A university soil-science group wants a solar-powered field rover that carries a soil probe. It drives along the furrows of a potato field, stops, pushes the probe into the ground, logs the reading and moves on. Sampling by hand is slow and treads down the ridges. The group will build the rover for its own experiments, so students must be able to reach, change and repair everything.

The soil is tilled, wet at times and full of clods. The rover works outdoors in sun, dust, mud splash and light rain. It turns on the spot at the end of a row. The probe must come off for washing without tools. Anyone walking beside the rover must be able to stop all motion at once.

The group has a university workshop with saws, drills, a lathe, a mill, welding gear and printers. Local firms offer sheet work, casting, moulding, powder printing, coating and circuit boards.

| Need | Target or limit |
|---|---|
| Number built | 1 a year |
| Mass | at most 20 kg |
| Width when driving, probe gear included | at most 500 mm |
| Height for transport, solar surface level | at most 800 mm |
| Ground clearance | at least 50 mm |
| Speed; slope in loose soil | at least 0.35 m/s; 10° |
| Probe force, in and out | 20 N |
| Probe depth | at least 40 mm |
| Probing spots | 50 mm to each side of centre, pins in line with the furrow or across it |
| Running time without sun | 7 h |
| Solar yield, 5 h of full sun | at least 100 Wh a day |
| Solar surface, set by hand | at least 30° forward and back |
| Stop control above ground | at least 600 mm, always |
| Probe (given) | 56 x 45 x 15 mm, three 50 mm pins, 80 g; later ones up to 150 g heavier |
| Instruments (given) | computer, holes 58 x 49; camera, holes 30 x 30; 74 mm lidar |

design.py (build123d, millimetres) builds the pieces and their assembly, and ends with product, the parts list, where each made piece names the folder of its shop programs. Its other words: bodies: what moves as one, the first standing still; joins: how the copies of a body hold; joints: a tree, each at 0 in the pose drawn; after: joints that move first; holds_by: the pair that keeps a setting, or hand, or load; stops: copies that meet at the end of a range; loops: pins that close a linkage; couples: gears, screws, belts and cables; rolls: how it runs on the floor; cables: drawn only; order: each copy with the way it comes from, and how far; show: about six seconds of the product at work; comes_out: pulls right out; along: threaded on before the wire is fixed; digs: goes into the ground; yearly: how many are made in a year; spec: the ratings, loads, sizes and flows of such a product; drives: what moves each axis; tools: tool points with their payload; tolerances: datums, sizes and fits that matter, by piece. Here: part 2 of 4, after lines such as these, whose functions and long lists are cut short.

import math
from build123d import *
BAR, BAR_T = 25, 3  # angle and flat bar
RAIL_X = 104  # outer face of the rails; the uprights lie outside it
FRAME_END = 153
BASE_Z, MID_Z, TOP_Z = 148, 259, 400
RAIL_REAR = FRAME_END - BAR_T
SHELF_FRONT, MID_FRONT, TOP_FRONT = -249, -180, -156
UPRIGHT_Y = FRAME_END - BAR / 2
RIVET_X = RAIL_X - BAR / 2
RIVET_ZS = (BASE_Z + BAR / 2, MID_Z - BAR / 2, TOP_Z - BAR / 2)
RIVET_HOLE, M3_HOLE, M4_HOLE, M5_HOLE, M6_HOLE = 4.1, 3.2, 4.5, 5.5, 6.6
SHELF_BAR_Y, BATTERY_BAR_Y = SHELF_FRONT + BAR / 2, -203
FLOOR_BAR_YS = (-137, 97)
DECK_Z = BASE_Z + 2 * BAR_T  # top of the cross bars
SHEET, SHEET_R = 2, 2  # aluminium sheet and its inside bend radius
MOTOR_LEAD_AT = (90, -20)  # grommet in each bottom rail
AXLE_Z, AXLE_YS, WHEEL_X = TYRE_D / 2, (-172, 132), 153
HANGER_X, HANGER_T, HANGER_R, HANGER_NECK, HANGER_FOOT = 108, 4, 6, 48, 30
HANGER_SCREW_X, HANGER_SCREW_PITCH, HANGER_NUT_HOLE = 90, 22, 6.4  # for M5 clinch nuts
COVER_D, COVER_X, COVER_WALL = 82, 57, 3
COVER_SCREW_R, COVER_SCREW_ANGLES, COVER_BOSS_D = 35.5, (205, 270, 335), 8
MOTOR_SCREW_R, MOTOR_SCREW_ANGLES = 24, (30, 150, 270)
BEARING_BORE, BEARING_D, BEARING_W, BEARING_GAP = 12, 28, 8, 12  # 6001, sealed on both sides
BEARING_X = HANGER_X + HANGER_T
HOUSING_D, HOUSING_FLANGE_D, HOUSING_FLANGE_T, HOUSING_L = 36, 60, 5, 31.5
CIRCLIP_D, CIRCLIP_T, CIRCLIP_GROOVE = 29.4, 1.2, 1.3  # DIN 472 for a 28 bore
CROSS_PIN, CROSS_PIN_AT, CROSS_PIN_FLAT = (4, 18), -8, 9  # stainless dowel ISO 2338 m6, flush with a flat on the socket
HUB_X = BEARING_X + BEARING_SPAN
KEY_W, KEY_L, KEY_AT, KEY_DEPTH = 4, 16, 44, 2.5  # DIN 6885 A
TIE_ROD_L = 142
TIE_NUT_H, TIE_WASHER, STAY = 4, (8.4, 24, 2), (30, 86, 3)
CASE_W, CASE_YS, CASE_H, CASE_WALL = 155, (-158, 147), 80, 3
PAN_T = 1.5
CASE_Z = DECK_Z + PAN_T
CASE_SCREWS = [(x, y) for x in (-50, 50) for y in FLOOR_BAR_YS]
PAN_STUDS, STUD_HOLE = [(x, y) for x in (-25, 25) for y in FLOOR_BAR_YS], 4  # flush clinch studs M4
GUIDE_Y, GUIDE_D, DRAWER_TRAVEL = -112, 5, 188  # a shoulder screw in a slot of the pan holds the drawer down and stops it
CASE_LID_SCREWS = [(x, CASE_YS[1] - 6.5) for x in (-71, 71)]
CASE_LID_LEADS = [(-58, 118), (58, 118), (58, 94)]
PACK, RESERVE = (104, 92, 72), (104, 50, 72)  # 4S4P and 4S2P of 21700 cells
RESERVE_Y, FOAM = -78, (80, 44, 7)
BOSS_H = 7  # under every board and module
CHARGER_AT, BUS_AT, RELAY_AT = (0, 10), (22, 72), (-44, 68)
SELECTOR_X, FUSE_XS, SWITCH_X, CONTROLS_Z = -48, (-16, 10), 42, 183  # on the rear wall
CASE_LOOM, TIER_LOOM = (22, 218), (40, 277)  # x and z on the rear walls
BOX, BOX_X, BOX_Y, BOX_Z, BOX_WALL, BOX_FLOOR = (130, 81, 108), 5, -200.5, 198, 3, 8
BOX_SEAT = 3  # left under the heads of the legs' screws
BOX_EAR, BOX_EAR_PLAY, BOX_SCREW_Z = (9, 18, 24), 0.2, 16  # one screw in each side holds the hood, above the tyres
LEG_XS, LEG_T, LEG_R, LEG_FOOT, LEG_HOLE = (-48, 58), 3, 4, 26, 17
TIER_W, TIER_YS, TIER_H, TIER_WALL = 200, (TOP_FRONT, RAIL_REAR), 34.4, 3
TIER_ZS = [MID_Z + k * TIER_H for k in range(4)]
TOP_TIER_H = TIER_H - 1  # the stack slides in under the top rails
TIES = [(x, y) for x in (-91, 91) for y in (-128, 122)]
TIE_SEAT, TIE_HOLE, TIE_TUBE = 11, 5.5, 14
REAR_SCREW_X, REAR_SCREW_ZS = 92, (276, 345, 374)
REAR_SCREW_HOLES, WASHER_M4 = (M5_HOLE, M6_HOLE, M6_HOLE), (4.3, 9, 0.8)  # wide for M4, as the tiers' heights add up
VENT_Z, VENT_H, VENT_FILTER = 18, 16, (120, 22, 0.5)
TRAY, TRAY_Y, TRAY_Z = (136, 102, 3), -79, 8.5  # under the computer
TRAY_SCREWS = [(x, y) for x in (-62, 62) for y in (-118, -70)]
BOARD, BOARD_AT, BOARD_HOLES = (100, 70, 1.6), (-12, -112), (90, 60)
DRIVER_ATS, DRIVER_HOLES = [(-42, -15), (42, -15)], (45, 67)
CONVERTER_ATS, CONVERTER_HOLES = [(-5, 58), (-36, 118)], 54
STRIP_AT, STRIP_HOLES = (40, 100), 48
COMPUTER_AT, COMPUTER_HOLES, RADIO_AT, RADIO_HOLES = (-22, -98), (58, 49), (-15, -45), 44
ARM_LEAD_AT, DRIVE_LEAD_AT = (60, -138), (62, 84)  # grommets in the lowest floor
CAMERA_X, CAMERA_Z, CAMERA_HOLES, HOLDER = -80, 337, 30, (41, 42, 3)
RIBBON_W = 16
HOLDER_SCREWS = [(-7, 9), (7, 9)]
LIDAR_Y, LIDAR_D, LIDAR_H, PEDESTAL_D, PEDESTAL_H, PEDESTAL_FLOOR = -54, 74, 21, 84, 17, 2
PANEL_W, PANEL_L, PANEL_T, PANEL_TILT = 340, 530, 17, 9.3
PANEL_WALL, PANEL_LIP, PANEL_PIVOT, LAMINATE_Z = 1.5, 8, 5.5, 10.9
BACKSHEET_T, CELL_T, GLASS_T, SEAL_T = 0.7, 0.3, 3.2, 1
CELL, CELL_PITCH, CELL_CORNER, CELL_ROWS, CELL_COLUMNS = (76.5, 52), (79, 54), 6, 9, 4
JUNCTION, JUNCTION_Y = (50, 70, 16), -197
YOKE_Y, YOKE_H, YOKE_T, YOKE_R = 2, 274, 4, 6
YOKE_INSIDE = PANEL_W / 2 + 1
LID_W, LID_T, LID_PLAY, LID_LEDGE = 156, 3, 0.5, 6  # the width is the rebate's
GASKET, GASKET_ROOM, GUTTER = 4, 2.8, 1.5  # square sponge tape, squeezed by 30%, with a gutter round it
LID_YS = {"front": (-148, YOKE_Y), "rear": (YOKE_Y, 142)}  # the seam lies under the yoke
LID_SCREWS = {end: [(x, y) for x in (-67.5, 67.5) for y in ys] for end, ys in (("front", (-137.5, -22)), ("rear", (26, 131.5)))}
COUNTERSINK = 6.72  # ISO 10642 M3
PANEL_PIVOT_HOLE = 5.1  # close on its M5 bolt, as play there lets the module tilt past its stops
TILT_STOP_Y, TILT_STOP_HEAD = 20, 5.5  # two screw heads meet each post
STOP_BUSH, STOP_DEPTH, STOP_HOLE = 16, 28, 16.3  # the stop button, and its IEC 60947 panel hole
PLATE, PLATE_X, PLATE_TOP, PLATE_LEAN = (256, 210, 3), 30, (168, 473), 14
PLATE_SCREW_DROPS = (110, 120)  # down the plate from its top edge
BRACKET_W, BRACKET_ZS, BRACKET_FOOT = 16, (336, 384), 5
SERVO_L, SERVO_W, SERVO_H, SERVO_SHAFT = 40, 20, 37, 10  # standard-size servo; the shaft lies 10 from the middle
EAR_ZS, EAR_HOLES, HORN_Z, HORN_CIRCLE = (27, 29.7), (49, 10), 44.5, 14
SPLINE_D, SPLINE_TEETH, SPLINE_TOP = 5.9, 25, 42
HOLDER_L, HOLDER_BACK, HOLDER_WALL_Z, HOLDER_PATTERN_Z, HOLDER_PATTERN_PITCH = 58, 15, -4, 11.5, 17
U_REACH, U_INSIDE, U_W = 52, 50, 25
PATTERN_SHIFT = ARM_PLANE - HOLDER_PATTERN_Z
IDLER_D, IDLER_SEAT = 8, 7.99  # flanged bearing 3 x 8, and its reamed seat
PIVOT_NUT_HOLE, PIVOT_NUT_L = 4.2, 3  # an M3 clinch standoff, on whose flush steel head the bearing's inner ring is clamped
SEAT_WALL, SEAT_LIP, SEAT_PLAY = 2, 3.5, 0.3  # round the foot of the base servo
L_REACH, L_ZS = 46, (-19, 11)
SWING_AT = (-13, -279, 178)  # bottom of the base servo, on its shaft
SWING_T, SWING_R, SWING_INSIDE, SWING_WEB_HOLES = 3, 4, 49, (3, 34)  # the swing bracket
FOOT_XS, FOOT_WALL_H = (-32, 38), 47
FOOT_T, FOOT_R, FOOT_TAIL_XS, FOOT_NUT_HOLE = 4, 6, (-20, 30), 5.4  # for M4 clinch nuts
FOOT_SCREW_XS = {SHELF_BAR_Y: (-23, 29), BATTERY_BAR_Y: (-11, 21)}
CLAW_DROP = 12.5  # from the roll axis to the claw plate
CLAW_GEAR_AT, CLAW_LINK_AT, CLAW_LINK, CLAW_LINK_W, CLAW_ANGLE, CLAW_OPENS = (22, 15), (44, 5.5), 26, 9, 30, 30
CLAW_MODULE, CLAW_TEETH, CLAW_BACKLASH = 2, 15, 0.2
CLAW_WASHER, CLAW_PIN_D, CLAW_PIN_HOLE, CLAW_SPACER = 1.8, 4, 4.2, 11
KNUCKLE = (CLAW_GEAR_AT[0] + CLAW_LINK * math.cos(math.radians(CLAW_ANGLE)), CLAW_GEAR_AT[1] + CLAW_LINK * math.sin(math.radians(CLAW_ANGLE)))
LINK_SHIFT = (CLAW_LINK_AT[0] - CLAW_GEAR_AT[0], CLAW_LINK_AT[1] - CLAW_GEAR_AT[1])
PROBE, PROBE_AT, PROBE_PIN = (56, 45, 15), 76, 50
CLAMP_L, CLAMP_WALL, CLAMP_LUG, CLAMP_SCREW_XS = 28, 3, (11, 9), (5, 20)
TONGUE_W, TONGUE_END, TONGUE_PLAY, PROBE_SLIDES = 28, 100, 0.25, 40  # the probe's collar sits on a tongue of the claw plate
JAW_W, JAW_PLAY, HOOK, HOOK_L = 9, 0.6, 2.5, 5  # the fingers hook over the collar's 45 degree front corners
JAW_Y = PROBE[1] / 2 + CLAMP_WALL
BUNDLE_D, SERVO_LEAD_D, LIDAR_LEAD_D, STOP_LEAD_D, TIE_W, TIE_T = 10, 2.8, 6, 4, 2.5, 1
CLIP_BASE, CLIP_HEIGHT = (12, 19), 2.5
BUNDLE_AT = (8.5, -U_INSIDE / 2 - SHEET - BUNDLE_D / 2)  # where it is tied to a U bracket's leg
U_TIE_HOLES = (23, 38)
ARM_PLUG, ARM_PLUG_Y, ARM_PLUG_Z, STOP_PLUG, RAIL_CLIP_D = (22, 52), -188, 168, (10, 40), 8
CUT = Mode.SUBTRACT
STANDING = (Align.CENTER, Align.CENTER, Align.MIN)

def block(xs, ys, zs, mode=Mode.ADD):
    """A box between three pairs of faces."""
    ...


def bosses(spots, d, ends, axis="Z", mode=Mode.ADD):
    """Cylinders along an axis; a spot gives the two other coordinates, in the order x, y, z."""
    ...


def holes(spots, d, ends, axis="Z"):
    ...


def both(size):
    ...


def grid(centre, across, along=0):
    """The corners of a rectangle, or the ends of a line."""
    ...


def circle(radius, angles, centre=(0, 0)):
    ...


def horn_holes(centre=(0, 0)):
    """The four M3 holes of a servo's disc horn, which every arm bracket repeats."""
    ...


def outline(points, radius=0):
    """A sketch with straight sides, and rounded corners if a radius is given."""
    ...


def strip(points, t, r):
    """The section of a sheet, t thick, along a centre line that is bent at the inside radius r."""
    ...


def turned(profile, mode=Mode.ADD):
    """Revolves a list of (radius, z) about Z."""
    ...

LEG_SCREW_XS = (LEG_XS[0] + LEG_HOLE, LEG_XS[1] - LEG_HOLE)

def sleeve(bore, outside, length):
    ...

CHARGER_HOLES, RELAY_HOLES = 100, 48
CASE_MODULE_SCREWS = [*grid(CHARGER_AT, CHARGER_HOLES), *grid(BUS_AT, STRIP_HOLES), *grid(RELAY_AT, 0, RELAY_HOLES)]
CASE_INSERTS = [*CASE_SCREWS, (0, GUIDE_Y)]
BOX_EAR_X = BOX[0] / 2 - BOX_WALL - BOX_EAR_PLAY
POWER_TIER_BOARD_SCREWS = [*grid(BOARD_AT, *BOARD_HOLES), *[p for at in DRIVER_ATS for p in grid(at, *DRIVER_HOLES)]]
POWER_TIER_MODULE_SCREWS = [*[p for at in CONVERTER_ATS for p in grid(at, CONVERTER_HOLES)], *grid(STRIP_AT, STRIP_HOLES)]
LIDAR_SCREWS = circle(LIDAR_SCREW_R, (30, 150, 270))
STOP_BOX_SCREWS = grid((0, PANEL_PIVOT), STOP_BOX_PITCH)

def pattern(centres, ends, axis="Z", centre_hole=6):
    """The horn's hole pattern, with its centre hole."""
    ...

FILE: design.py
def make_servo_seat():
    """Pegged into the base holder's wall and set over its pivot nut, it holds the servo's foot, so that the arm's weight doesn't bend the ear tabs"""
    floor, rim = HOLDER_WALL_Z + SHEET, 2 * (SEAT_PLAY + SEAT_WALL)
    with BuildPart() as seat:
        block(both(SERVO_L + rim), both(SERVO_W + rim), (floor, SEAT_LIP))
        chamfer(seat.edges().group_by(Axis.Z)[0], 1.2)
        block(both(SERVO_L + 2 * SEAT_PLAY), both(SERVO_W + 2 * SEAT_PLAY), (0, SEAT_LIP), CUT)
        block((0, SERVO_L), both(7), (0, SEAT_LIP), CUT)  # for the lead
        bosses([(-SERVO_SHAFT, 0)], PIVOT_NUT_HOLE - SEAT_PLAY, (HOLDER_WALL_Z, floor))
        holes([(SERVO_SHAFT, 0)], PIVOT_NUT_HOLE + SEAT_PLAY, (floor, 0))
    return seat.part


def u_bracket(inside, t, r):
    """The joint's axis is Z: one leg goes on the horn, the other on the idler bearing."""
    leg, base, wide = inside / 2 + t / 2, U_REACH - t / 2, inside + 2 * t
    extrude(Plane.XZ * strip([(0, leg), (base, leg), (base, -leg), (0, -leg)], t, r), U_W / 2, both=True)
    for side in (-1, 1):
        bosses([(0, 0)], U_W, (side * inside / 2, side * wide / 2))
    pattern([(0, 0)], both(wide), centre_hole=IDLER_SEAT)


def make_long_u_bracket():
    with BuildPart() as bracket:
        u_bracket(U_INSIDE, SHEET, SHEET_R)
        holes([(x, 0) for x in U_TIE_HOLES], M3_HOLE, both(U_INSIDE + 2 * SHEET))
        pattern([(0, 0)], (U_REACH - SHEET, U_REACH), "X")
    return bracket.part


TURRET_SCREWS = [(x, y) for x, y in horn_holes((HOLDER_PATTERN_PITCH, 0)) if x > HOLDER_PATTERN_PITCH]


def make_swing_bracket():
    """Spans the base servo and carries the shoulder's holder, so that the idler bearing takes most of the arm's tilt off the spline."""
    web, (d, pitch) = (U_REACH - SWING_T, U_REACH), SWING_WEB_HOLES
    with BuildPart() as bracket:
        u_bracket(SWING_INSIDE, SWING_T, SWING_R)
        holes(TURRET_SCREWS, M3_HOLE, both(SWING_INSIDE + 2 * SWING_T))
        holes([(0, 0)], 5, web, "X")
        holes(circle(HORN_CIRCLE / 2, range(0, 360, 90)) + grid((0, 0), 0, pitch), d, web, "X")
    return bracket.part


FRONT_PATTERN = (SERVO_SHAFT + HOLDER_PATTERN_PITCH, -PATTERN_SHIFT)  # on a holder's back, from its servo's axis in the arm's plane


def make_l_bracket():
    under, end = -HOLDER_BACK - SHEET / 2, L_REACH - SHEET / 2
    with BuildPart() as bracket:
        extrude(Plane.XY.offset(L_ZS[0]) * strip([(16, under), (end, under), (end, U_W / 2)], SHEET, SHEET_R), L_ZS[1] - L_ZS[0], dir=(0, 0, 1))
        fillet(bracket.edges().filter_by(Axis.Y).group_by(Axis.X)[0] + bracket.edges().filter_by(Axis.X).group_by(Axis.Y)[-1], 3)
        pattern([FRONT_PATTERN], (-HOLDER_BACK - SHEET, -HOLDER_BACK), "Y")
        pattern([(0, 0)], (L_REACH - SHEET, L_REACH), "X")
    return bracket.part


FOOT_WALL_Y = SWING_AT[1] + HOLDER_BACK
FOOT_HOLDER_SCREWS = grid((SWING_AT[0] + SERVO_SHAFT, SWING_AT[2] + HOLDER_PATTERN_Z), 2 * HOLDER_PATTERN_PITCH + HORN_CIRCLE / math.sqrt(2), HORN_CIRCLE / math.sqrt(2))


FOOT_SCREWS = [(x, y) for y, xs in FOOT_SCREW_XS.items() for x in xs]


def make_arm_foot():
    """A wall for the base servo's holder, and a floor on the shelf bar whose tail runs on between the battery's legs to the next bar."""
    t, rear, tail = FOOT_T / 2, SHELF_BAR_Y + BAR / 2, BATTERY_BAR_Y + BAR / 2
    wall = (FOOT_WALL_Y, FOOT_WALL_Y + FOOT_T)
    with BuildPart() as foot:
        extrude(Plane.YZ.offset(FOOT_XS[0]) * strip([(FOOT_WALL_Y + t, FOOT_WALL_H), (FOOT_WALL_Y + t, t), (rear, t)], FOOT_T, FOOT_R), FOOT_XS[1] - FOOT_XS[0], dir=(1, 0, 0))
        block(FOOT_TAIL_XS, (rear, tail), (0, FOOT_T))
        fillet(foot.edges().filter_by(Axis.Y).group_by(Axis.Z)[-1], 4)
        fillet(foot.edges().filter_by(Axis.Z).filter_by_position(Axis.Y, rear - 1, tail + 1), 3)
        holes(FOOT_SCREWS, FOOT_NUT_HOLE, (0, FOOT_T))
        holes([(x, z - DECK_Z) for x, z in FOOT_HOLDER_SCREWS], M3_HOLE, wall, "Y")
        holes([(30, 36)], 6, wall, "Y")
        holes(grid((30, 36), 0, HORN_CIRCLE), 2.5, wall, "Y")
    return foot.part


# ---------------------------------------------------------------- claw (x along the hand, z = 0 on the plate)
CLAW_SERVO_HOLES = grid((CLAW_GEAR_AT[0], CLAW_GEAR_AT[1] - SERVO_SHAFT), *EAR_HOLES[::-1])


def make_claw_plate():
    """The end of its tongue takes the probe's thrust, past the linkage."""
    half = TONGUE_W / 2
    with BuildPart() as plate:
        extrude(Plane.XZ * strip([(SHEET / 2, CLAW_DROP + 11), (SHEET / 2, -SHEET / 2), (20, -SHEET / 2)], SHEET, SHEET_R), 11, both=True)
        fillet(plate.edges().filter_by(Axis.X).group_by(Axis.Z)[-1], 10)
        extrude(outline([(7, -25), (32, -25), (48, -half), (TONGUE_END, -half), (TONGUE_END, half), (46, half), (36, 22), (33, 34.5), (7, 34.5)], 3), SHEET, dir=(0, 0, -1))
        pattern([(0, CLAW_DROP)], (0, SHEET), "X")
        holes([CLAW_GEAR_AT], 22, (-SHEET, 0))
        holes([*CLAW_SERVO_HOLES, (CLAW_GEAR_AT[0], -CLAW_GEAR_AT[1]), *grid((CLAW_LINK_AT[0], 0), 0, 2 * CLAW_LINK_AT[1])], M3_HOLE, (-SHEET, 0))
    return plate.part


def toothed_arm(teeth):
    """An arm along X with a gear sector; teeth are their angles from the arm."""
    pitch = CLAW_MODULE * CLAW_TEETH / 2
    base, tip, root = pitch * math.cos(math.radians(20)), pitch + CLAW_MODULE, pitch - 1.25 * CLAW_MODULE
    involute = lambda r: math.tan(math.acos(base / r)) - math.acos(base / r)
    half = lambda r: (math.pi * CLAW_MODULE / 2 - CLAW_BACKLASH / 2) / (2 * pitch) + involute(pitch) - involute(max(r, base))
    flank = lambda r, side: (r * math.cos(half(r)), side * r * math.sin(half(r)))
    with BuildSketch() as tooth:
        with BuildLine():
            Polyline(flank(base, -1), flank(root - 1, -1), flank(root - 1, 1), flank(base, 1))
            for side in (-1, 1):
                ThreePointArc(flank(base, side), flank(pitch + 0.3, side), flank(tip, side))
            Line(flank(tip, -1), flank(tip, 1))
        make_face()
    with BuildSketch() as arm:
        Circle(root)
        with Locations((CLAW_LINK / 2, 0)):
            SlotCenterToCenter(CLAW_LINK, CLAW_LINK_W)
        with Locations(*[Rot(0, 0, a) for a in teeth]):
            add(tooth.sketch)
    return arm.sketch


TOOTH_PITCH, MESH_ANGLE = 360 / CLAW_TEETH, -90 - CLAW_ANGLE


def make_claw_drive_arm():
    with BuildPart() as arm:
        extrude(toothed_arm([MESH_ANGLE + k * TOOTH_PITCH for k in (1, 0, -1, -2)]), SHEET)
        pattern([(0, 0)], (0, SHEET))
        holes([(CLAW_LINK, 0)], M3_HOLE, (0, SHEET))
    return arm.part


def make_claw_idle_arm():
    with BuildPart() as arm:
        extrude(toothed_arm([-MESH_ANGLE + (k + 0.5) * TOOTH_PITCH for k in (-2, -1, 0, 1, 2)]), SHEET)
        holes([(0, 0)], CLAW_PIN_HOLE, (0, SHEET))
        holes([(CLAW_LINK, 0)], M3_HOLE, (0, SHEET))
    return arm.part


def make_claw_link():
    with BuildPart() as link:
        with BuildSketch():
            with Locations((CLAW_LINK / 2, 0)):
                SlotCenterToCenter(CLAW_LINK, CLAW_LINK_W)
        extrude(amount=SHEET)
        holes([(0, 0)], CLAW_PIN_HOLE, (0, SHEET))
        holes([(CLAW_LINK, 0)], M3_HOLE, (0, SHEET))
    return link.part


def make_claw_finger():
    """The knuckle on the toothed arm is the origin; the jaw's edge faces -y, and ends in a hook that draws the probe's collar onto the tongue."""
    side, front = JAW_Y - KNUCKLE[1], PROBE_AT + CLAMP_L - KNUCKLE[0]
    jaw, hook, tip = side + JAW_PLAY, side - HOOK, front + HOOK_L
    with BuildPart() as finger:
        extrude(outline([(-5, -4), (20, -15), (27, -15), (27, jaw), (front - HOOK - JAW_PLAY, jaw), (front, hook), (tip, hook), (tip, jaw + JAW_W - 3), (-5, jaw + JAW_W)], 2), SHEET, dir=(0, 0, 1))
        holes([(0, 0), LINK_SHIFT], CLAW_PIN_HOLE, (0, SHEET))
    return finger.part


CLAMP_TOP = PROBE[2] / 2 + CLAMP_WALL
CLAMP_SCREWS = [(x, CLAMP_TOP + CLAMP_LUG[1] / 2) for x in CLAMP_SCREW_XS]


def make_probe_clamp():
    """A slit collar with shoulders that take the probe's thrust, and a socket for the claw plate's tongue; the probe's rear face is x = 0."""
    xs, play = (-CLAMP_WALL, CLAMP_L), TONGUE_PLAY / 2
    socket = (-CLAW_DROP - SHEET - play, -CLAW_DROP + play)
    with BuildPart() as clamp:
        block(xs, both(2 * JAW_Y), both(2 * CLAMP_TOP))
        chamfer(clamp.edges().filter_by(Axis.Z).group_by(Axis.X)[-1], HOOK)
        block(xs, both(TONGUE_W + 2 * CLAMP_WALL), (socket[0] - CLAMP_WALL, 0))
        block(xs, both(CLAMP_LUG[0]), (0, CLAMP_TOP + CLAMP_LUG[1]))
        block((-CLAMP_WALL, TONGUE_END - PROBE_AT), both(TONGUE_W + TONGUE_PLAY), socket, CUT)
        chamfer(clamp.faces().sort_by(Axis.X)[0].inner_wires()[0].edges(), 0.6)
        block((0, CLAMP_L), both(PROBE[1]), both(PROBE[2] + 0.4), CUT)
        block((-CLAMP_WALL, 0), both(PROBE[1] - 14), both(PROBE[2] + 0.4), CUT)
        block(xs, both(1), (0, CLAMP_TOP + CLAMP_LUG[1]), CUT)
        holes(CLAMP_SCREWS, 3.4, both(CLAMP_LUG[0]), "Y")
    return clamp.part


# ---------------------------------------------------------------- bought units
def make_servo():
    """The output shaft is Z, the bottom of the case z = 0."""
    xs = (SERVO_SHAFT - SERVO_L / 2, SERVO_SHAFT + SERVO_L / 2)
    with BuildPart() as servo:
        block(xs, both(SERVO_W), (0, SERVO_H))
        fillet(servo.edges().filter_by(Axis.Z), 1.5)
        with BuildSketch(Plane.XY.offset(4.5), Plane.XY.offset(23.5)):  # seams of the three case parts
            with Locations((SERVO_SHAFT, 0)):
                Rectangle(SERVO_L + 2, SERVO_W + 2)
                RectangleRounded(SERVO_L - 0.6, SERVO_W - 0.6, 1.2, mode=CUT)
        extrude(amount=0.4, mode=CUT)
        with BuildSketch(Plane.XY.offset(EAR_ZS[0])):
            with Locations((SERVO_SHAFT, 0)):
                RectangleRounded(55, 18, 1.5)
        extrude(amount=EAR_ZS[1] - EAR_ZS[0])
        bosses([(0, 0)], 13, (SERVO_H, SERVO_H + 2))
        bosses([(10, 0)], 11, (SERVO_H, SERVO_H + 1.2))
        block((xs[0] - 2, xs[0]), both(6), (1, 4))  # the lead's outlet
        holes(grid((SERVO_SHAFT, 0), *EAR_HOLES), 4, EAR_ZS)
        holes(grid((SERVO_SHAFT, 0), 34, 14), 3.6, (0, 0.8))
        holes([(0, 0)], SPLINE_D + 0.1, (30, SERVO_H + 2))
    return servo.part


def spline():
    """The 25-tooth servo spline."""
    return outline([circle(SPLINE_D / 2 - 0.25 * (k % 2), [k * 180 / SPLINE_TEETH])[0] for k in range(2 * SPLINE_TEETH)])


def make_servo_output():
    with BuildPart() as shaft:
        bosses([(0, 0)], SPLINE_D + 0.05, (30, SERVO_H + 2))
        extrude(Plane.XY.offset(SERVO_H + 2) * spline(), SPLINE_TOP - SERVO_H - 2, dir=(0, 0, 1))
        holes([(0, 0)], 3, (SPLINE_TOP - 6, SPLINE_TOP))
    return shaft.part


HORN_SEAT, HORN_DISC = HORN_Z - 1.7, (HORN_Z - 3, HORN_Z)


def make_servo_horn():
    with BuildPart() as horn:
        bosses([(0, 0)], 9, (SERVO_H + 2.5, HORN_Z))
        bosses([(0, 0)], 20, HORN_DISC)
        extrude(Plane.XY.offset(SPLINE_TOP) * spline(), 3, dir=(0, 0, -1), mode=CUT)
        holes([(0, 0)], M3_HOLE, (SPLINE_TOP, HORN_Z))
        holes([(0, 0)], 6, (HORN_SEAT, HORN_Z))
        holes(horn_holes(), 3, HORN_DISC)
    return horn.part


def make_idler_outer_ring():
    """The underside of the flange is z = 0."""
    with BuildPart() as ring:
        turned([(2.4, -3), (IDLER_D / 2, -3), (IDLER_D / 2, 0), (4.3, 0), (4.3, 0.8), (2.4, 0.8)])
    return ring.part


def make_idler_inner_ring():
    with BuildPart() as ring:
        turned([(1.5, -3.5), (2.35, -3.5), (2.35, 1.2), (1.5, 1.2)])
    return ring.part


def make_soil_probe():
    with BuildPart() as probe:
        block((0, PROBE[0]), both(PROBE[1]), both(PROBE[2]))
        fillet(probe.edges().filter_by(Axis.X), 2)
        bosses([(0, 0)], 8, (-2, 0), "X")
        with Locations(*[Pos(PROBE[0], y, 0) * Rot(0, 90, 0) for y in (-15, 0, 15)]):
            Cylinder(1.5, PROBE_PIN - 6, align=STANDING)
            with Locations((0, 0, PROBE_PIN - 6)):
                Cone(1.5, 0.2, 6, align=STANDING)
    return probe.part


def make_panel_frame():
    """The module's underside is z = 0."""
    rings = [(PANEL_WALL, 0, PANEL_T), (12, 0, 1), (PANEL_LIP, LAMINATE_Z - 1, LAMINATE_Z), (PANEL_LIP, PANEL_T - 1.1, PANEL_T)]
    with BuildPart() as frame:
        for width, low, high in rings:
            with BuildSketch(Plane.XY.offset(low)):
                Rectangle(PANEL_W, PANEL_L)
                Rectangle(PANEL_W - 2 * width, PANEL_L - 2 * width, mode=CUT)
            extrude(amount=high - low)
        with BuildSketch(Plane.XY.offset(LAMINATE_Z - 1)):  # the groove along the extrusion
            Rectangle(PANEL_W, PANEL_L)
            Rectangle(PANEL_W - 0.8, PANEL_L - 0.8, mode=CUT)
        extrude(amount=0.8, mode=CUT)
        holes([(0, PANEL_PIVOT)], PANEL_PIVOT_HOLE, both(PANEL_W), "X")
        holes(grid((0, PANEL_PIVOT), 2 * TILT_STOP_Y), M3_HOLE, both(PANEL_W), "X")
        holes(STOP_BOX_SCREWS, M3_HOLE, (0, PANEL_L), "Y")
    return frame.part


def pane(t):
    with BuildPart() as sheet:
        Box(PANEL_W - 4, PANEL_L - 4, t, align=STANDING)
    return sheet.part


def make_panel_backsheet():
    return pane(BACKSHEET_T)


def make_panel_glass():
    return pane(GLASS_T)


def make_panel_seal():
    """Lies between the glass and the frame's lip."""
    with BuildPart() as seal:
        Box(PANEL_W - 4, PANEL_L - 4, SEAL_T, align=STANDING)
        Box(PANEL_W - 2 * PANEL_LIP, PANEL_L - 2 * PANEL_LIP, SEAL_T, align=STANDING, mode=CUT)
    return seal.part


def make_solar_cell():
    with BuildPart() as cell:
        Box(*CELL, CELL_T)
    return cell.part


def make_corner_cell():
    """Cut from the corner of a wafer."""
    with BuildPart() as cell:
        Box(*CELL, CELL_T)
        chamfer(cell.edges().filter_by(Axis.Z).sort_by_distance((*CELL, 0))[0], CELL_CORNER)
    return cell.part


def make_junction_box():
    with BuildPart() as box:
        block(both(JUNCTION[0]), both(JUNCTION[1]), (-JUNCTION[2], 0))
        fillet(box.edges().filter_by(Axis.Z), 4)
        chamfer(box.edges().group_by(Axis.Z)[0], 1)
    return box.part


def make_lidar_base():
    height = PEDESTAL_H - PEDESTAL_FLOOR
    with BuildPart() as base:
        Cylinder(LIDAR_D / 2 - 1, height, align=STANDING)
        holes([(0, 0)], 30.1, (6, height))
        holes(LIDAR_SCREWS, 3, (0, 7))
    return base.part


def make_lidar_head():
    """Spins on the base; the laser and the receiver look out of its side."""
    with BuildPart() as head:
        turned([(0, -9), (15, -9), (15, 0.5), (LIDAR_D / 2 - 2, 0.5), (LIDAR_D / 2 - 2, LIDAR_H - 4), (LIDAR_D / 2, LIDAR_H - 4), (LIDAR_D / 2, LIDAR_H - 2), (LIDAR_D / 2 - 2, LIDAR_H - 1), (0, LIDAR_H - 1)])
        with BuildSketch(Plane.XY.offset(LIDAR_H - 1)):
            with Locations((-8, 10)):
                SlotOverall(42, 26, rotation=-40)
        extrude(amount=1.5)
        holes([(-14, 9), (14, 9)], 10, (26, LIDAR_D), "X")
    return head.part


def make_camera_board():
    with BuildPart() as board:
        with BuildSketch():
            RectangleRounded(38, 38, 2)
            with GridLocations(CAMERA_HOLES, CAMERA_HOLES, 2, 2):
                Circle(1.25, mode=CUT)
        extrude(amount=1.6)
        block(both(20), (14, 19), (-2.6, 0))  # the ribbon's connector
        block(both(RIBBON_W), (15, 19), (-1.18, -0.82), CUT)
    return board.part


def make_camera_lens():
    """CS mount with a 6 mm lens: focus ring, iris ring and hood."""
    with BuildPart() as lens:
        turned([(0, 1.6), (17.5, 1.6), (17.5, 10), (16, 10), (16, 14), (14, 14), (14, 18), (15, 18), (15, 26), (13.5, 26), (13.5, 29), (15, 29), (15, 36),
                (14, 36), (14, 38), (15.5, 39), (15.5, 47), (13.5, 47), (8, 42), (5, 42), (0, 43.5)])
    return lens.part


def make_camera_ribbon():
    with BuildPart() as ribbon:
        extrude(Plane.YZ * strip([(15, -1), (23.5, -1), (23.5, -12)], 0.4, 3), RIBBON_W / 2, both=True)
    return ribbon.part


def make_battery_pack(size):
    with BuildPart() as pack:
        Box(*size, align=STANDING)
        fillet(pack.edges(), 4)
    return pack.part


def make_charge_controller():
    with BuildPart() as unit:
        block(both(110), both(50), (0, 2))
        block(both(90), both(50), (0, 25))
        block(both(70), (25, 31), (0, 14))  # terminals: battery, mains adaptor, solar module
        holes(grid((0, 0), CHARGER_HOLES), 3.4, (0, 2))
    return unit.part


def make_terminal_strip():
    with BuildPart() as unit:
        block(both(56), both(18), (0, 2))
        block(both(40), both(18), (0, 9))
        with GridLocations(9.6, 0, 5, 1):
            Box(1.6, 18, 14, align=STANDING)
        bosses([(x, y) for x in (-14.4, -4.8, 4.8, 14.4) for y in (-4.5, 4.5)], 6, (9, 11))
        holes(grid((0, 0), STRIP_HOLES), 3.4, (0, 2))
    return unit.part


def make_relay():
    """Main studs on top; the terminals of coil and auxiliary contact face +x."""
    with BuildPart() as relay:
        bosses([(0, 0)], 40, (0, 48))
        block(both(12), both(RELAY_HOLES + 8), (0, 2))
        block((0, 26), both(16), (8, 20))
        bosses(grid((0, 0), 16), 5, (48, 58))
        holes(grid((0, 0), 0, RELAY_HOLES), 3.4, (0, 2))
    return relay.part


def make_battery_selector():
    """The panel's inner face is z = 0."""
    with BuildPart() as switch:
        block(both(30), both(18), (-28, 0))
        turned([(0, 0), (6, 0), (6, 11), (2, 11), (3, 25), (0, 26)])
    return switch.part


def make_reset_button():
    with BuildPart() as button:
        turned([(0, -20), (5, -20), (5, -12), (6, -12), (6, 0), (8, 0), (8, 2), (5, 2), (5, 4), (0, 4.5)])
    return button.part


def make_loom_socket():
    """The wall's face is z = 0."""
    with BuildPart() as socket:
        turned([(0, -18), (8, -18), (8, -10), (10, -10), (10, 0), (13, 0), (13, 2), (10, 2), (10, 11), (8, 11), (8, 4), (0, 4)])
    return socket.part


LOOM_OUTLET = (-34, 0, 30)


def make_loom_plug():
    """Its coupling ring screws onto the socket; the loom leaves toward -x."""
    with BuildPart() as plug:
        turned([(0, 4), (7.8, 4), (7.8, 11.5), (10, 11.5), (10, 3), (13, 3), (13, 15), (11, 15), (11, 38), (8, 42), (0, 42)])
        bosses([LOOM_OUTLET[1:]], 19, (LOOM_OUTLET[0], 0), "X")
    return plug.part


def make_round_plug(d, length):
    """A mated pair, along Z."""
    end = length / 2
    with BuildPart() as plug:
        turned([(0, -end), (0.35 * d, -end), (d / 2, 6 - end), (d / 2, end - 6), (0.35 * d, end), (0, end)])
    return plug.part


def make_stop_button():
    """The panel's face is z = 0."""
    bush = STOP_BUSH / 2
    with BuildPart() as button:
        turned([(0, -STOP_DEPTH), (bush - 0.8, -STOP_DEPTH), (bush - 0.8, -12), (bush, -12), (bush, 0), (11, 0), (11, 4), (8, 4), (8, 10), (15, 10), (15, 15), (11, 18), (0, 19)])
    return button.part


def make_fuse_holder():
    with BuildPart() as holder:
        turned([(0, -34), (5, -34), (5, -12), (6, -12), (6, 0), (8, 0), (8, 2), (6.5, 2), (6.5, 10), (0, 10)])
    return holder.part


def make_main_switch():
    with BuildPart() as switch:
        block(both(21), both(15), (0, 2))
        block(both(19), both(12.7), (-11, 0))
        block(both(7.8), both(4.8), (-17.1, -11))
        extrude(Plane.XZ * outline([(-8.3, 2), (8.3, 2), (8.3, 5.1), (-8.3, 3.1)]), 5, both=True)
    return switch.part


def make_motor_driver():
    """Terminals at +y, signal headers at -y."""
    with BuildPart() as unit:
        block(both(52), both(74), (0, 1.6))
        block(both(44), (-18, 18), (1.6, 4))
        with GridLocations(6, 0, 8, 1):
            Box(2, 36, 15, align=STANDING)
        block(both(32), (27, 36), (1.6, 13))
        block(both(30), (-35, -30), (1.6, 10))
        holes(grid((0, 0), *DRIVER_HOLES), M3_HOLE, (0, 1.6))
    return unit.part


def make_converter():
    with BuildPart() as unit:
        block(both(64), both(14), (0, 2))
        block(both(44), both(32), (0, 14))
        with GridLocations(6, 0, 8, 1):
            Box(2, 32, 19, align=STANDING)
        holes(grid((0, 0), CONVERTER_HOLES), 3.4, (0, 2))
    return unit.part


def make_computer():
    """Single-board computer, drawn round its 58 x 49 holes; the USB sockets are at +x."""
    with BuildPart() as unit:
        with BuildSketch():
            with Locations((10, 0)):
                RectangleRounded(85, 56, 3)
        extrude(amount=1.6)
        for y, height in ((-19, 17), (-1, 17), (18, 15)):
            block((37, 54.5), (y - 7.5, y + 7.5), (1.6, height))
        block(both(50), (22, 27), (1.6, 10))
        block((-11, 4), (-4, 11), (1.6, 9))
        block((-25.5, -16.5), (-29, -21), (1.6, 5))
        block((12, 15), (-27, -6), (1.6, 7))
        holes(grid((0, 0), *COMPUTER_HOLES), 2.7, (0, 1.6))
    return unit.part


def make_radio():
    with BuildPart() as unit:
        block(both(52), both(26), (0, 1.6))
        block(both(22), (-4, 11), (1.6, 5))
        block(both(9), (-14, -7), (1.6, 5))
        holes(grid((0, 0), RADIO_HOLES), 2.7, (0, 1.6))
    return unit.part


def make_xt60_plug():
    with BuildPart() as plug:
        extrude(Plane.XZ * outline([(-4, -8), (4, -8), (4, 5), (1.5, 8), (-1.5, 8), (-4, 5)]), 11, both=True)
        holes(grid((0, 0), 0, 7.2), 4.4, (-11, -8), "Y")
    return plug.part


def make_xt30_plug():
    """A mated pair, along Z."""
    with BuildPart() as plug:
        extrude(outline([(-5.1, -2.6), (3.6, -2.6), (5.1, -1.1), (5.1, 1.1), (3.6, 2.6), (-5.1, 2.6)]), 10, both=True)
    return plug.part


def make_elbow_gland():
    """M12 thread below z = 0; the lead leaves toward +x."""
    with BuildPart() as gland:
        bosses([(0, 0)], 12, (-10, 0))
        bosses([(0, 0)], 16, (0, 13))
        fillet(gland.edges().group_by(Axis.Z)[-1], 5)
        bosses([(0, 6)], 10, (0, 16), "X")
        holes([(0, 0)], 7, (-10, 9))
        holes([(0, 6)], 6.4, (0, 16), "X")
    return gland.part


def make_cable_tie(d):
    with BuildPart() as tie:
        add(sleeve(d, d + 2 * TIE_T, TIE_W))
        block((d / 2 + 0.5, d / 2 + 4.5), both(4), (0, TIE_W))
    return tie.part

def make_cable_clip(d):
    """A cable tie on a self-adhesive base, which faces +x."""
    wide, long = CLIP_BASE
    with BuildPart() as clip:
        bosses([(0, 0)], d + 2 * TIE_T, both(TIE_W))
        block((0, d / 2 + CLIP_HEIGHT), both(5), both(TIE_W))
        block((d / 2 + TIE_T, d / 2 + CLIP_HEIGHT), both(wide), both(long))
        block(both(4), (0, d / 2 + 4.5), both(TIE_W))
        holes([(0, 0)], d, both(TIE_W))
    return clip.part


def make_strap(xs, ys, at, d):
    """A cable tie round a bar's section and the bundle that lies against it."""
    with BuildSketch() as held:
        with Locations((sum(xs) / 2, sum(ys) / 2)):
            Rectangle(xs[1] - xs[0], ys[1] - ys[0])
        with Locations(at):
            RegularPolygon(d / 2, 12, major_radius=False, rotation=15)
        make_hull()
    with BuildPart() as tie:
        extrude(offset(held.sketch, TIE_T, mode=Mode.PRIVATE), TIE_W / 2, both=True)
        block((at[0] + d / 2, at[0] + d / 2 + 4.5), (at[1] - 2, at[1] + 2), both(TIE_W))
        extrude(held.sketch, TIE_W, both=True, mode=CUT)
    return tie.part


POST_BUNDLE = (YOKE_INSIDE + YOKE_T + 2, YOKE_Y + BAR / 2 + 3.5)


def make_link_tie():
    """It passes through a hole in the bracket's leg."""
    return make_strap((TIE_T / 2, U_W / 2), (-U_INSIDE / 2 - SHEET, -U_INSIDE / 2), BUNDLE_AT, BUNDLE_D)


def make_post_tie():
    return make_strap((YOKE_INSIDE, YOKE_INSIDE + YOKE_T), (YOKE_Y - BAR / 2, YOKE_Y + BAR / 2), POST_BUNDLE, RAIL_CLIP_D)


def make_grommet(hole, bore, wall):
    """The wall lies between z = 0 and -wall."""
    r, lip = hole / 2, hole / 2 + 1.5
    with BuildPart() as grommet:
        turned([(bore / 2, 1.5), (lip - 0.5, 1.5), (lip, 0), (r, 0), (r, -wall), (r + 0.8, -wall), (r - 0.4, -wall - 1.5), (bore / 2, -wall - 1.5)])
    return grommet.part


# ---------------------------------------------------------------- standard parts
def hexagon(across, zs, mode=Mode.ADD):
    extrude(Plane.XY.offset(zs[0]) * outline(circle(across / math.sqrt(3), range(0, 360, 60))), zs[1] - zs[0], dir=(0, 0, 1), mode=mode)


def make_button_screw(d, length):
    head, high, key = {3: (5.7, 1.65, 2), 4: (7.6, 2.2, 2.5), 5: (9.5, 2.75, 3)}[d]
    with BuildPart() as screw:
        turned([(0, -length), (d / 2, -length), (d / 2, 0), (head / 2, 0), (head / 2, 0.2 * high), (0.38 * head, 0.7 * high), (0.23 * head, high), (0, high)])
        hexagon(key, (0.3 * high, high), CUT)
    return screw.part


def make_cap_screw(d, length):
    head, key = {3: (5.5, 2.5), 4: (7, 3), 5: (8.5, 4)}[d]
    with BuildPart() as screw:
        turned([(0, -length), (d / 2, -length), (d / 2, 0), (head / 2, 0), (head / 2, d), (0, d)])
        hexagon(key, (0.45 * d, d), CUT)
    return screw.part


def make_tapping_screw(d, length):
    head, high = {2.2: (4.2, 1.8), 2.9: (5.5, 2.4)}[d]
    with BuildPart() as screw:
        turned([(0, -length), (0.1 * d, -length), (d / 2, 0.8 * d - length), (d / 2, 0), (head / 2, 0), (head / 2, high / 2), (0.33 * head, high), (0, high)])
        for xs, ys in ((both(d), both(0.6)), (both(0.6), both(d))):
            block(xs, ys, (high / 2, high), CUT)
    return screw.part


def make_hex_bolt(d, length, across, high):
    with BuildPart() as bolt:
        bosses([(0, 0)], d, (-length, 0))
        hexagon(across, (0, high))
    return bolt.part


def make_lid_screw():
    with BuildPart() as screw:
        turned([(0, -8), (1.5, -8), (1.5, 1.5 - COUNTERSINK / 2), (COUNTERSINK / 2, 0), (0, 0)])
        hexagon(2, (-1.3, 0), CUT)
    return screw.part


def make_claw_pin():
    """Shoulder screw; the shoulder's end is z = 0."""
    with BuildPart() as pin:
        turned([(0, -4), (1.5, -4), (1.5, 0), (CLAW_PIN_D / 2, 0), (CLAW_PIN_D / 2, 4), (3.5, 4), (3.5, 6.5), (0, 6.5)])
        hexagon(2, (4.8, 6.5), CUT)
    return pin.part


def make_guide_screw():
    """Shoulder screw; the shoulder's end is z = 0."""
    with BuildPart() as screw:
        turned([(0, -6), (2, -6), (2, 0), (GUIDE_D / 2, 0), (GUIDE_D / 2, 2), (5, 2), (5, 5), (0, 5)])
        hexagon(2.5, (3, 5), CUT)
    return screw.part


def make_pan_stud():
    with BuildPart() as stud:
        bosses([(0, 0)], STUD_HOLE, (0, 10))
    return stud.part


def make_nut(d, across, high, collar=0):
    with BuildPart() as nut:
        hexagon(across, (0, high))
        if collar:
            bosses([(0, 0)], 0.93 * across, (high, high + collar))
        holes([(0, 0)], d, (0, high + collar))
    return nut.part


def make_wing_nut():
    with BuildPart() as nut:
        Cone(5, 4, 6.5, align=STANDING)
        for side in (-1, 1):
            extrude(Plane.XZ * outline([(3.5 * side, 2), (5 * side, 2), (12.5 * side, 9), (12.5 * side, 11.5), (8.5 * side, 13), (3.5 * side, 6.5)]), 1, both=True)
        holes([(0, 0)], 5, (0, 13))
    return nut.part


def make_clinch_nut(d, shank, body, high):
    with BuildPart() as nut:
        turned([(d / 2, -0.9), (shank / 2, -0.9), (shank / 2, 0), (body / 2, 0), (body / 2, high), (d / 2, high)])
    return nut.part


def make_insert(d, length):
    with BuildPart() as insert:
        turned([(d / 2, -length), (d / 2 + 0.5, -length), (d / 2 + 0.5, 0), (d / 2, 0)])
    return insert.part


def make_rivet():
    with BuildPart() as rivet:
        turned([(0, -8.4), (1.8, -8), (3, -7.1), (3.5, -6), (2, -6), (2, 0), (3.5, 0), (3, 1.1), (1.8, 2), (0, 2.4)])
    return rivet.part


def make_tie_rod():
    with BuildPart() as rod:
        bosses([(0, 0)], 8, (-TIE_ROD_L, 0))
    return rod.part


def make_cross_pin():
    d, length = CROSS_PIN
    with BuildPart() as pin:
        Cylinder(d / 2, length, align=STANDING)
        chamfer(pin.edges().filter_by(GeomType.CIRCLE), 0.3)
    return pin.part


def make_axle_key():
    with BuildPart() as key:
        with BuildSketch():
            SlotOverall(KEY_L, KEY_W)
        extrude(amount=KEY_W)
    return key.part


def make_circlip():
    with BuildPart() as clip:
        with BuildSketch():
            Circle(CIRCLIP_D / 2)
            with Locations((0.4, 0)):
                Circle(12.1, mode=CUT)
            with Locations((14, 0)):
                Rectangle(8, 7, mode=CUT)
        extrude(amount=CIRCLIP_T)
    return clip.part


# ---------------------------------------------------------------- where each copy lies, in the order of assembly
X, Y, Z = Vector(1, 0, 0), Vector(0, 1, 0), Vector(0, 0, 1)
WORLD, FLIP = Location(), Rot(180, 0, 0)
places, bodies, joins, order = {}, {"chassis": []}, [], []


def frame(origin, x_dir, z_dir):
    return Plane(origin=origin, x_dir=x_dir, z_dir=z_dir).location


def point(at, local=(0, 0, 0)):
    return (at * Pos(*local)).position


def heading(at, local=Z):
    return point(at, local) - point(at)


def numbers(vector):
    return [round(v, 4) for v in vector]


def on(at, spots, level, way=Z):
    """Seats for fasteners in a frame. They face along way, on the plane at level; a spot gives the two other coordinates."""
    spread = lambda a, b: (level, a, b) if way.X else (a, level, b) if way.Y else (a, b, level)
    return [at * frame(spread(a, b), Y if way.X else X, way) for a, b in spots]


def copy(piece, at, body="chassis"):
    places.setdefault(piece, []).append(at)
    name = f"{piece}-{len(places[piece])}"
    bodies.setdefault(body, []).append(name)
    return name


def step(steps, names, way, travel=None):
    """way is a direction, or several straight moves from the place outward."""
    moves = {"path": [numbers(move) for move in way]} if isinstance(way, tuple) else {"from": numbers(way), "travel": travel}
    steps.append({"put": names, **moves} if steps else {"put": names})
    return names


def put(steps, piece, at, way=Z, travel=60, body="chassis"):
    """One copy, which comes in from way."""
    return step(steps, [copy(piece, at, body)], way, travel)[0]


def fit(steps, piece, seats, travel=20, body="chassis", pressed_into=None):
    """Fasteners that face one way, each along its own axis."""
    names = step(steps, [copy(piece, at, body) for at in seats], heading(seats[0]), travel)
    if pressed_into:
        joins.extend([name, pressed_into, "press"] for name in names)
    return names


def bolt(steps, screw, nut, at, spots, head, foot, way=Z, body="chassis", nut_path=None):
    """Screws with their heads at one level and their nuts at another."""
    fit(steps, screw, on(at, spots, head, way), abs(head - foot) + 8, body)
    nuts = fit(steps, nut, on(at, spots, foot, -way), 6, body)
    if nut_path:
        steps[-1] = {"put": nuts, "path": [numbers(move) for move in nut_path]}


def bring(steps, name, built, way, travel=None):
    """A group that was built aside."""
    steps.append({"group": name, "steps": built})
    step(steps, ["@" + name], way, travel)


def tie(steps, piece, at, body="chassis"):
    name = copy(piece, at, body)
    steps.append({"put": [name], "in_place": "tied"})
    return name


def clip(piece, centre, along, toward, host, body="chassis"):
    """A cable clip whose base sticks to the host."""
    name = tie(order, piece, frame(centre, toward, along), body)
    joins.append([name, host, "glue"])
    return name


SIDES = {"Left": 1, "Right": -1}


def rail_at(side, front, z, up):
    """The corner lies outside; the flat leg points inward, the other one up or down."""
    return frame((side * RAIL_X, front if side * up > 0 else RAIL_REAR, z), Y * side * up, Z * up)


# the ladder
put(order, "Left bottom rail", rail_at(1, SHELF_FRONT, BASE_Z, 1))
CROSS_BARS = [("Shelf bar", SHELF_BAR_Y), ("Battery bar", BATTERY_BAR_Y), *[("Floor bar", y) for y in FLOOR_BAR_YS]]
step(order, [copy(piece, Pos(0, y, BASE_Z + BAR_T)) for piece, y in CROSS_BARS], Z, 30)
put(order, "Right bottom rail", rail_at(-1, SHELF_FRONT, BASE_Z, 1), -Z, 30)
fit(order, "Frame rivet", on(WORLD, [p for piece, y in CROSS_BARS for p in grid((0, y), 2 * RIVET_X)], DECK_Z))
fit(order, "Rail grommet", on(WORLD, grid((0, MOTOR_LEAD_AT[1]), 2 * MOTOR_LEAD_AT[0]), BASE_Z + BAR_T), 10)

# two axle sets, each of two drives on a tie rod
WHEELS = {f"{end} {name.lower()} wheel": (side, y, frame((0, y, AXLE_Z), Y * side, X * side)) for end, y in zip(("front", "rear"), AXLE_YS) for name, side in SIDES.items()}
motors, tyres, axles = {}, {}, {}


def wheel_drive(wheel):
    side, y, at = WHEELS[wheel]
    out, steps = X * side, []
    station = lambda x: at * Pos(0, 0, x)
    housing = put(steps, "Bearing housing", station(BEARING_X))
    inner_rings = []
    for x in (BEARING_X, BEARING_X + BEARING_W + BEARING_GAP):
        if inner_rings:
            step(steps, [copy("Outer spacer", station(x - BEARING_GAP)), copy("Inner spacer", station(x - BEARING_GAP), wheel)], out, 30)
        outer, inner = step(steps, [copy("Bearing outer ring", station(x)), copy("Bearing inner ring", station(x), wheel)], out, 40)
        joins.append([outer, housing, "press"])
        inner_rings.append(inner)
    put(steps, "Circlip", station(HUB_X + 0.1), out, 10)
    axles[wheel] = put(steps, "Stub axle", station(BEARING_X), -out, 105, wheel)
    joins.extend([inner, axles[wheel], "press"] for inner in inner_rings)
    hanger = put(steps, "Drive hanger", station(HANGER_X), -out, 25)
    fit(steps, "Hanger nut", on(at, grid((0, HANGER_SCREW_X), HANGER_SCREW_PITCH), BASE_Z - AXLE_Z - HANGER_T, -Y), 6, pressed_into=hanger)
    hand = "A" if side * y < 0 else "B"  # the cans point to the middle of the robot
    motors[wheel] = step(steps, [copy(f"Gearmotor {hand}", station(HANGER_X)), copy("Gearmotor shaft", station(HANGER_X), wheel)], -out, 40)
    fit(steps, "Motor screw", on(at, circle(MOTOR_SCREW_R, MOTOR_SCREW_ANGLES), BEARING_X + HOUSING_FLANGE_T))
    fit(steps, "Cross pin", on(at, [(0, BEARING_X + CROSS_PIN_AT)], CROSS_PIN_FLAT - CROSS_PIN[1], X), 20, wheel, axles[wheel])  # the socket lies on an anvil, which spares the bearings
    return steps


for end, y in zip(("front", "rear"), AXLE_YS):
    axle_set = []
    put(axle_set, "Tie rod", frame((TIE_ROD_L / 2, y, AXLE_Z), Y, X))
    for wheel in (w for w in WHEELS if w.startswith(end)):
        side, _, at = WHEELS[wheel]
        threaded = [("Tie nut", TIE_NUT_H)] * 2 + [("Tie washer", TIE_WASHER[2])]  # two thin nuts, jammed together
        if wheel == "front left wheel":
            threaded += [("Cable stay", STAY[2]), ("Tie washer", TIE_WASHER[2])]
        for k, (piece, _) in enumerate(threaded):
            fit(axle_set, piece, on(at, [(0, 0)], COVER_X - sum(t for name, t in threaded[k:])), 40)
        put(axle_set, "Drive cover", at * Pos(0, 0, COVER_X), X * side, 20)
        fit(axle_set, "Tie washer", on(at, [(0, 0)], COVER_X + COVER_WALL), 50)
        fit(axle_set, "Lock nut M8", on(at, [(0, 0)], COVER_X + COVER_WALL + TIE_WASHER[2]), 50)
        bring(axle_set, wheel + " drive", wheel_drive(wheel), X * side, 60)
        fit(axle_set, "Long tapping screw", on(at, circle(COVER_SCREW_R, COVER_SCREW_ANGLES), BEARING_X))
    bring(order, end + " axle", axle_set, -Z, 60)
    fit(order, "Hanger screw", on(WORLD, grid((0, y), 2 * HANGER_SCREW_X, HANGER_SCREW_PITCH), BASE_Z + BAR_T))

# the lower case, fitted out on the bench
case, CASE, CASE_BOSS = [], Pos(0, 0, CASE_Z), CASE_Z + CASE_WALL + BOSS_H
CASE_TOP = CASE_Z + CASE_H
put(case, "Lower case", CASE)
fit(case, "Insert M3", on(WORLD, CASE_LID_SCREWS, CASE_TOP), 10, pressed_into="Lower case-1")
fit(case, "Insert M4", on(WORLD, CASE_INSERTS, CASE_Z, -Z), 10, pressed_into="Lower case-1")
on_case = lambda spots, way: on(WORLD, spots, CASE_YS[1] - (CASE_WALL if way.Y < 0 else 0), way)
FUSES, SELECTOR = [(x, CONTROLS_Z) for x in FUSE_XS], [(SELECTOR_X, CONTROLS_Z)]
put(case, "Battery selector", on_case(SELECTOR, Y)[0] * Pos(0, 0, -CASE_WALL), (-Y * 28, Z * 70))
fit(case, "Panel nut", on_case(SELECTOR, Y), 30)
step(case, [copy(piece, at) for piece, at in zip(("Drive fuse", "Logic fuse"), on_case(FUSES, Y))], Y, 45)
fit(case, "Panel nut", on_case(FUSES, -Y), 34)
fit(case, "Main switch", on_case([(SWITCH_X, CONTROLS_Z)], Y), 45)
joins.append(["Main switch-1", "Lower case-1", "snap"])
fit(case, "Loom socket", on_case([CASE_LOOM], Y), 25)
fit(case, "Loom socket nut", on_case([CASE_LOOM], -Y), 20)
step(case, [copy("Charge controller", Pos(*CHARGER_AT, CASE_BOSS)), copy("Terminal strip", Pos(*BUS_AT, CASE_BOSS)), copy("Drive relay", Pos(*RELAY_AT, CASE_BOSS))], Z, 90)
fit(case, "Tapping screw", on(WORLD, CASE_MODULE_SCREWS, CASE_BOSS + 2))
put(case, "Reserve pack", Pos(0, RESERVE_Y, CASE_Z + CASE_WALL), Z, 90)
RESERVE_PLUG = Vector(0, -30, 214)
put(case, "XT60 plug", Pos(RESERVE_PLUG) * Rot(0, 90, 0), Z, 40)
put(case, "Foam pad", Pos(0, RESERVE_Y, (CASE_Z + CASE_WALL + RESERVE[2] + CASE_TOP - FOAM[2]) / 2), Z, 20)
put(case, "Case lid", Pos(0, 0, CASE_TOP + PAN_T) * Rot(0, 180, 0), (Y * 7, Z * 30))
fit(case, "Screw M3x6", on(WORLD, CASE_LID_SCREWS, CASE_TOP + PAN_T))
fit(case, "Lid grommet", on(WORLD, CASE_LID_LEADS, CASE_TOP + PAN_T), 10)

# the side frames
for name, side in SIDES.items():
    sides, outside = [], side * (RAIL_X + BAR_T)
    put(sides, "Front upright", frame((side * RAIL_X, -UPRIGHT_Y, BASE_Z), Z, X * side))
    step(sides, [copy(f"{name} middle rail", rail_at(side, MID_FRONT, MID_Z, -1)), copy(f"{name} top rail", rail_at(side, TOP_FRONT, TOP_Z, -1))], -X * side, 20)
    put(sides, f"{name} rear upright", frame((outside, FRAME_END, BASE_Z), Z, -Y if side > 0 else X), X * side, 40)
    fit(sides, "Frame rivet", on(WORLD, [p for z in RIVET_ZS[1:] for p in grid((0, z), 2 * UPRIGHT_Y)], outside, X * side))
    bring(order, f"{name.lower()} side frame", sides, X * side, 40)
    fit(order, "Frame rivet", on(WORLD, grid((0, RIVET_ZS[0]), 2 * UPRIGHT_Y), outside, X * side))

put(order, "Panel yoke", Pos(0, YOKE_Y, TOP_Z))
fit(order, "Screw M4x16", on(WORLD, grid((0, YOKE_Y), 2 * RIVET_X), TOP_Z - BAR_T, -Z), 60)
fit(order, "Lock nut M4", on(WORLD, grid((0, YOKE_Y), 2 * RIVET_X), TOP_Z + YOKE_T))

# the stack of tiers
stack, middle_tier, top_tier, tray = [], [], [], []
POWER_BOSS, TRAY_SEAT, LID_TOP = TIER_ZS[0] + TIER_WALL + BOSS_H, TIER_ZS[2] + TRAY_Z, TIER_ZS[3] + TOP_TIER_H
TRAY_BOSS = TRAY_SEAT + TRAY[2] + BOSS_H
for steps, piece, z, screw_z in zip((stack, middle_tier, top_tier), ("Power tier", "Computer tier", "Top tier"), (TIER_ZS[0], *TIER_ZS[2:]), REAR_SCREW_ZS):
    tier = put(steps, piece, Pos(0, 0, z))
    fit(steps, "Insert M4", on(WORLD, grid((0, screw_z), 2 * REAR_SCREW_X), RAIL_REAR, Y), 10, pressed_into=tier)
step(stack, [copy("Interface board", Pos(*BOARD_AT, POWER_BOSS)), *[copy("Motor driver", Pos(*at, POWER_BOSS)) for at in DRIVER_ATS],
             copy("Servo converter", Pos(*CONVERTER_ATS[0], POWER_BOSS)), copy("Logic converter", Pos(*CONVERTER_ATS[1], POWER_BOSS)),
             copy("Terminal strip", Pos(*STRIP_AT, POWER_BOSS))], Z, 40)
fit(stack, "Tapping screw", on(WORLD, POWER_TIER_BOARD_SCREWS, POWER_BOSS + BOARD[2]) + on(WORLD, POWER_TIER_MODULE_SCREWS, POWER_BOSS + 2))
fit(stack, "Loom grommet", on(WORLD, [TIER_LOOM], RAIL_REAR, Y), 10)
tie(stack, "Loom tie", on(WORLD, [TIER_LOOM], RAIL_REAR - TIER_WALL - 1.5, -Y)[0])
fit(stack, "Loom grommet", on(WORLD, [ARM_LEAD_AT], TIER_ZS[0] + TIER_WALL), 10)
fit(stack, "Rail grommet", on(WORLD, grid((0, DRIVE_LEAD_AT[1]), 2 * DRIVE_LEAD_AT[0]), TIER_ZS[0] + TIER_WALL), 10)
put(stack, "Spacer tier", Pos(0, 0, TIER_ZS[1]), Z, 20)
for steps, tier, z in zip((stack, middle_tier), ("Spacer tier-1", "Computer tier-1"), TIER_ZS[1:]):
    joins.append([*fit(steps, "Vent filter", on(WORLD, [(0, z + VENT_Z)], RAIL_REAR - TIER_WALL, -Y), 10), tier, "glue"])
fit(middle_tier, "Insert M3", on(WORLD, TRAY_SCREWS, TRAY_SEAT), 10, pressed_into="Computer tier-1")
bring(stack, "computer tier", middle_tier, Z, 20)
CAMERA = frame((CAMERA_X, TOP_FRONT, CAMERA_Z), X, -Y)
put(stack, "Camera holder", CAMERA, -Y, 20)
fit(stack, "Tapping screw", on(CAMERA, HOLDER_SCREWS, HOLDER[2]))
step(stack, [copy(piece, CAMERA * Pos(0, 0, 2 * HOLDER[2])) for piece in ("Camera board", "Camera lens", "Camera ribbon")], -Y, 30)
joins += [["Camera lens-1", "Camera board-1", "glue"], ["Camera ribbon-1", "Camera board-1", "press"]]
fit(stack, "Fine tapping screw", on(CAMERA, grid((0, 0), CAMERA_HOLES, CAMERA_HOLES), 2 * HOLDER[2] + BOARD[2]), 10)
fit(top_tier, "Insert M4", on(WORLD, TIES, TIER_ZS[3], -Z), 10, pressed_into="Top tier-1")
fit(top_tier, "Insert M3", on(WORLD, LID_SCREWS["front"] + LID_SCREWS["rear"], LID_TOP - LID_T), 10, pressed_into="Top tier-1")
for end in LID_YS:
    joins.append([put(top_tier, f"{end.title()} lid gasket", Pos(0, 0, LID_TOP - LID_T - GASKET_ROOM), Z, 10), "Top tier-1", "glue"])
bring(stack, "top tier", top_tier, Z, 20)
fit(stack, "Washer M4", on(WORLD, TIES, TIER_ZS[0] + TIE_SEAT, -Z))
fit(stack, "Tie screw", on(WORLD, TIES, TIER_ZS[0] + TIE_SEAT - WASHER_M4[2], -Z), 120)
bring(order, "stack", stack, -Y, 340)
step(order, [copy("Plate bracket", Pos(x, FRAME_END, BRACKET_ZS[0])) for x in both(2 * REAR_SCREW_X)], Y, 20)
for screw, zs, y in (("Screw M4x12", REAR_SCREW_ZS[:1], FRAME_END), ("Screw M4x16", REAR_SCREW_ZS[1:], FRAME_END + BRACKET_FOOT)):
    spots = [p for z in zs for p in grid((0, z), 2 * REAR_SCREW_X)]
    fit(order, "Washer M4", on(WORLD, spots, y, Y), 60)
    fit(order, screw, on(WORLD, spots, y + WASHER_M4[2], Y), 60)
REAR_PLATE = Pos(0, *PLATE_TOP) * Rot(90 + PLATE_LEAN, 0, 0) * Pos(0, 0, -PLATE[2])
put(order, "Rear plate", REAR_PLATE, Y, 20)
fit(order, "Tapping screw", on(REAR_PLATE, [p for drop in PLATE_SCREW_DROPS for p in grid((0, -drop), 2 * REAR_SCREW_X)], 0, -Z))

# the pan stays on its bars, and the lower case slides in on it
pan = []
put(pan, "Floor pan", Pos(0, 0, DECK_Z))
for stud in step(pan, [copy("Pan stud", at) for at in on(WORLD, PAN_STUDS, CASE_Z, -Z)], Z, 12):
    joins.append([stud, "Floor pan-1", "press"])
bring(order, "pan", pan, (Z * 9, Y * 320))
fit(order, "Lock nut M4", on(WORLD, PAN_STUDS, BASE_Z + BAR_T, -Z), 10)
bring(order, "lower case", case, Y, 320)
fit(order, "Guide screw", on(WORLD, [(0, GUIDE_Y)], CASE_Z, -Z))
fit(order, "Screw M4x12", on(WORLD, CASE_SCREWS, BASE_Z + BAR_T, -Z))
LOOM_PLUG = on_case([CASE_LOOM], Y)[0]
put(order, "Loom plug", LOOM_PLUG, Y, 15)

# the battery box; pack and hood go on, and come off, with the base in place
box, BATTERY, LEG_SCREWS = [], Pos(BOX_X, BOX_Y, BOX_Z), [(x, BATTERY_BAR_Y) for x in LEG_SCREW_XS]
put(box, "Battery base", BATTERY)
for side in SIDES.values():
    fit(box, "Insert M3", on(BATTERY, [(0, BOX_SCREW_Z)], side * BOX_EAR_X, X * side), 10, pressed_into="Battery base-1")
step(box, [copy("Battery leg", Pos(x, BATTERY_BAR_Y, DECK_Z) * Rot(0, 0, turn)) for x, turn in zip(LEG_XS, (0, 180))], -Z, 20)
bolt(box, "Screw M4x12", "Lock nut M4", WORLD, LEG_SCREWS, BOX_Z + BOX_SEAT, BOX_Z - LEG_T, nut_path=(-Z * 9, -Y * 50))
bring(order, "battery stand", box, -Y, 110)
bolt(order, "Screw M4x12", "Lock nut M4", WORLD, LEG_SCREWS, BASE_Z + BAR_T, DECK_Z + LEG_T, -Z, nut_path=(Z * 9, -Y * 70))
put(order, "Battery pack", BATTERY * Pos(0, PACK[2] / 2, BOX_FLOOR + PACK[1] / 2) * Rot(90, 0, 0), Z, 20)
put(order, "Foam pad", BATTERY * Pos(0, 0, (BOX_FLOOR + PACK[1] + BOX[2] - BOX_WALL - FOAM[2]) / 2), Z, 20)
joins += [["Foam pad-1", "Reserve pack-1", "glue"], ["Foam pad-2", "Battery pack-1", "glue"]]  # self-adhesive
put(order, "Battery hood", BATTERY * Pos(0, 0, BOX_FLOOR), Z, 110)
for side in SIDES.values():
    fit(order, "Lid screw", on(BATTERY, [(0, BOX_SCREW_Z)], side * BOX[0] / 2, X * side))
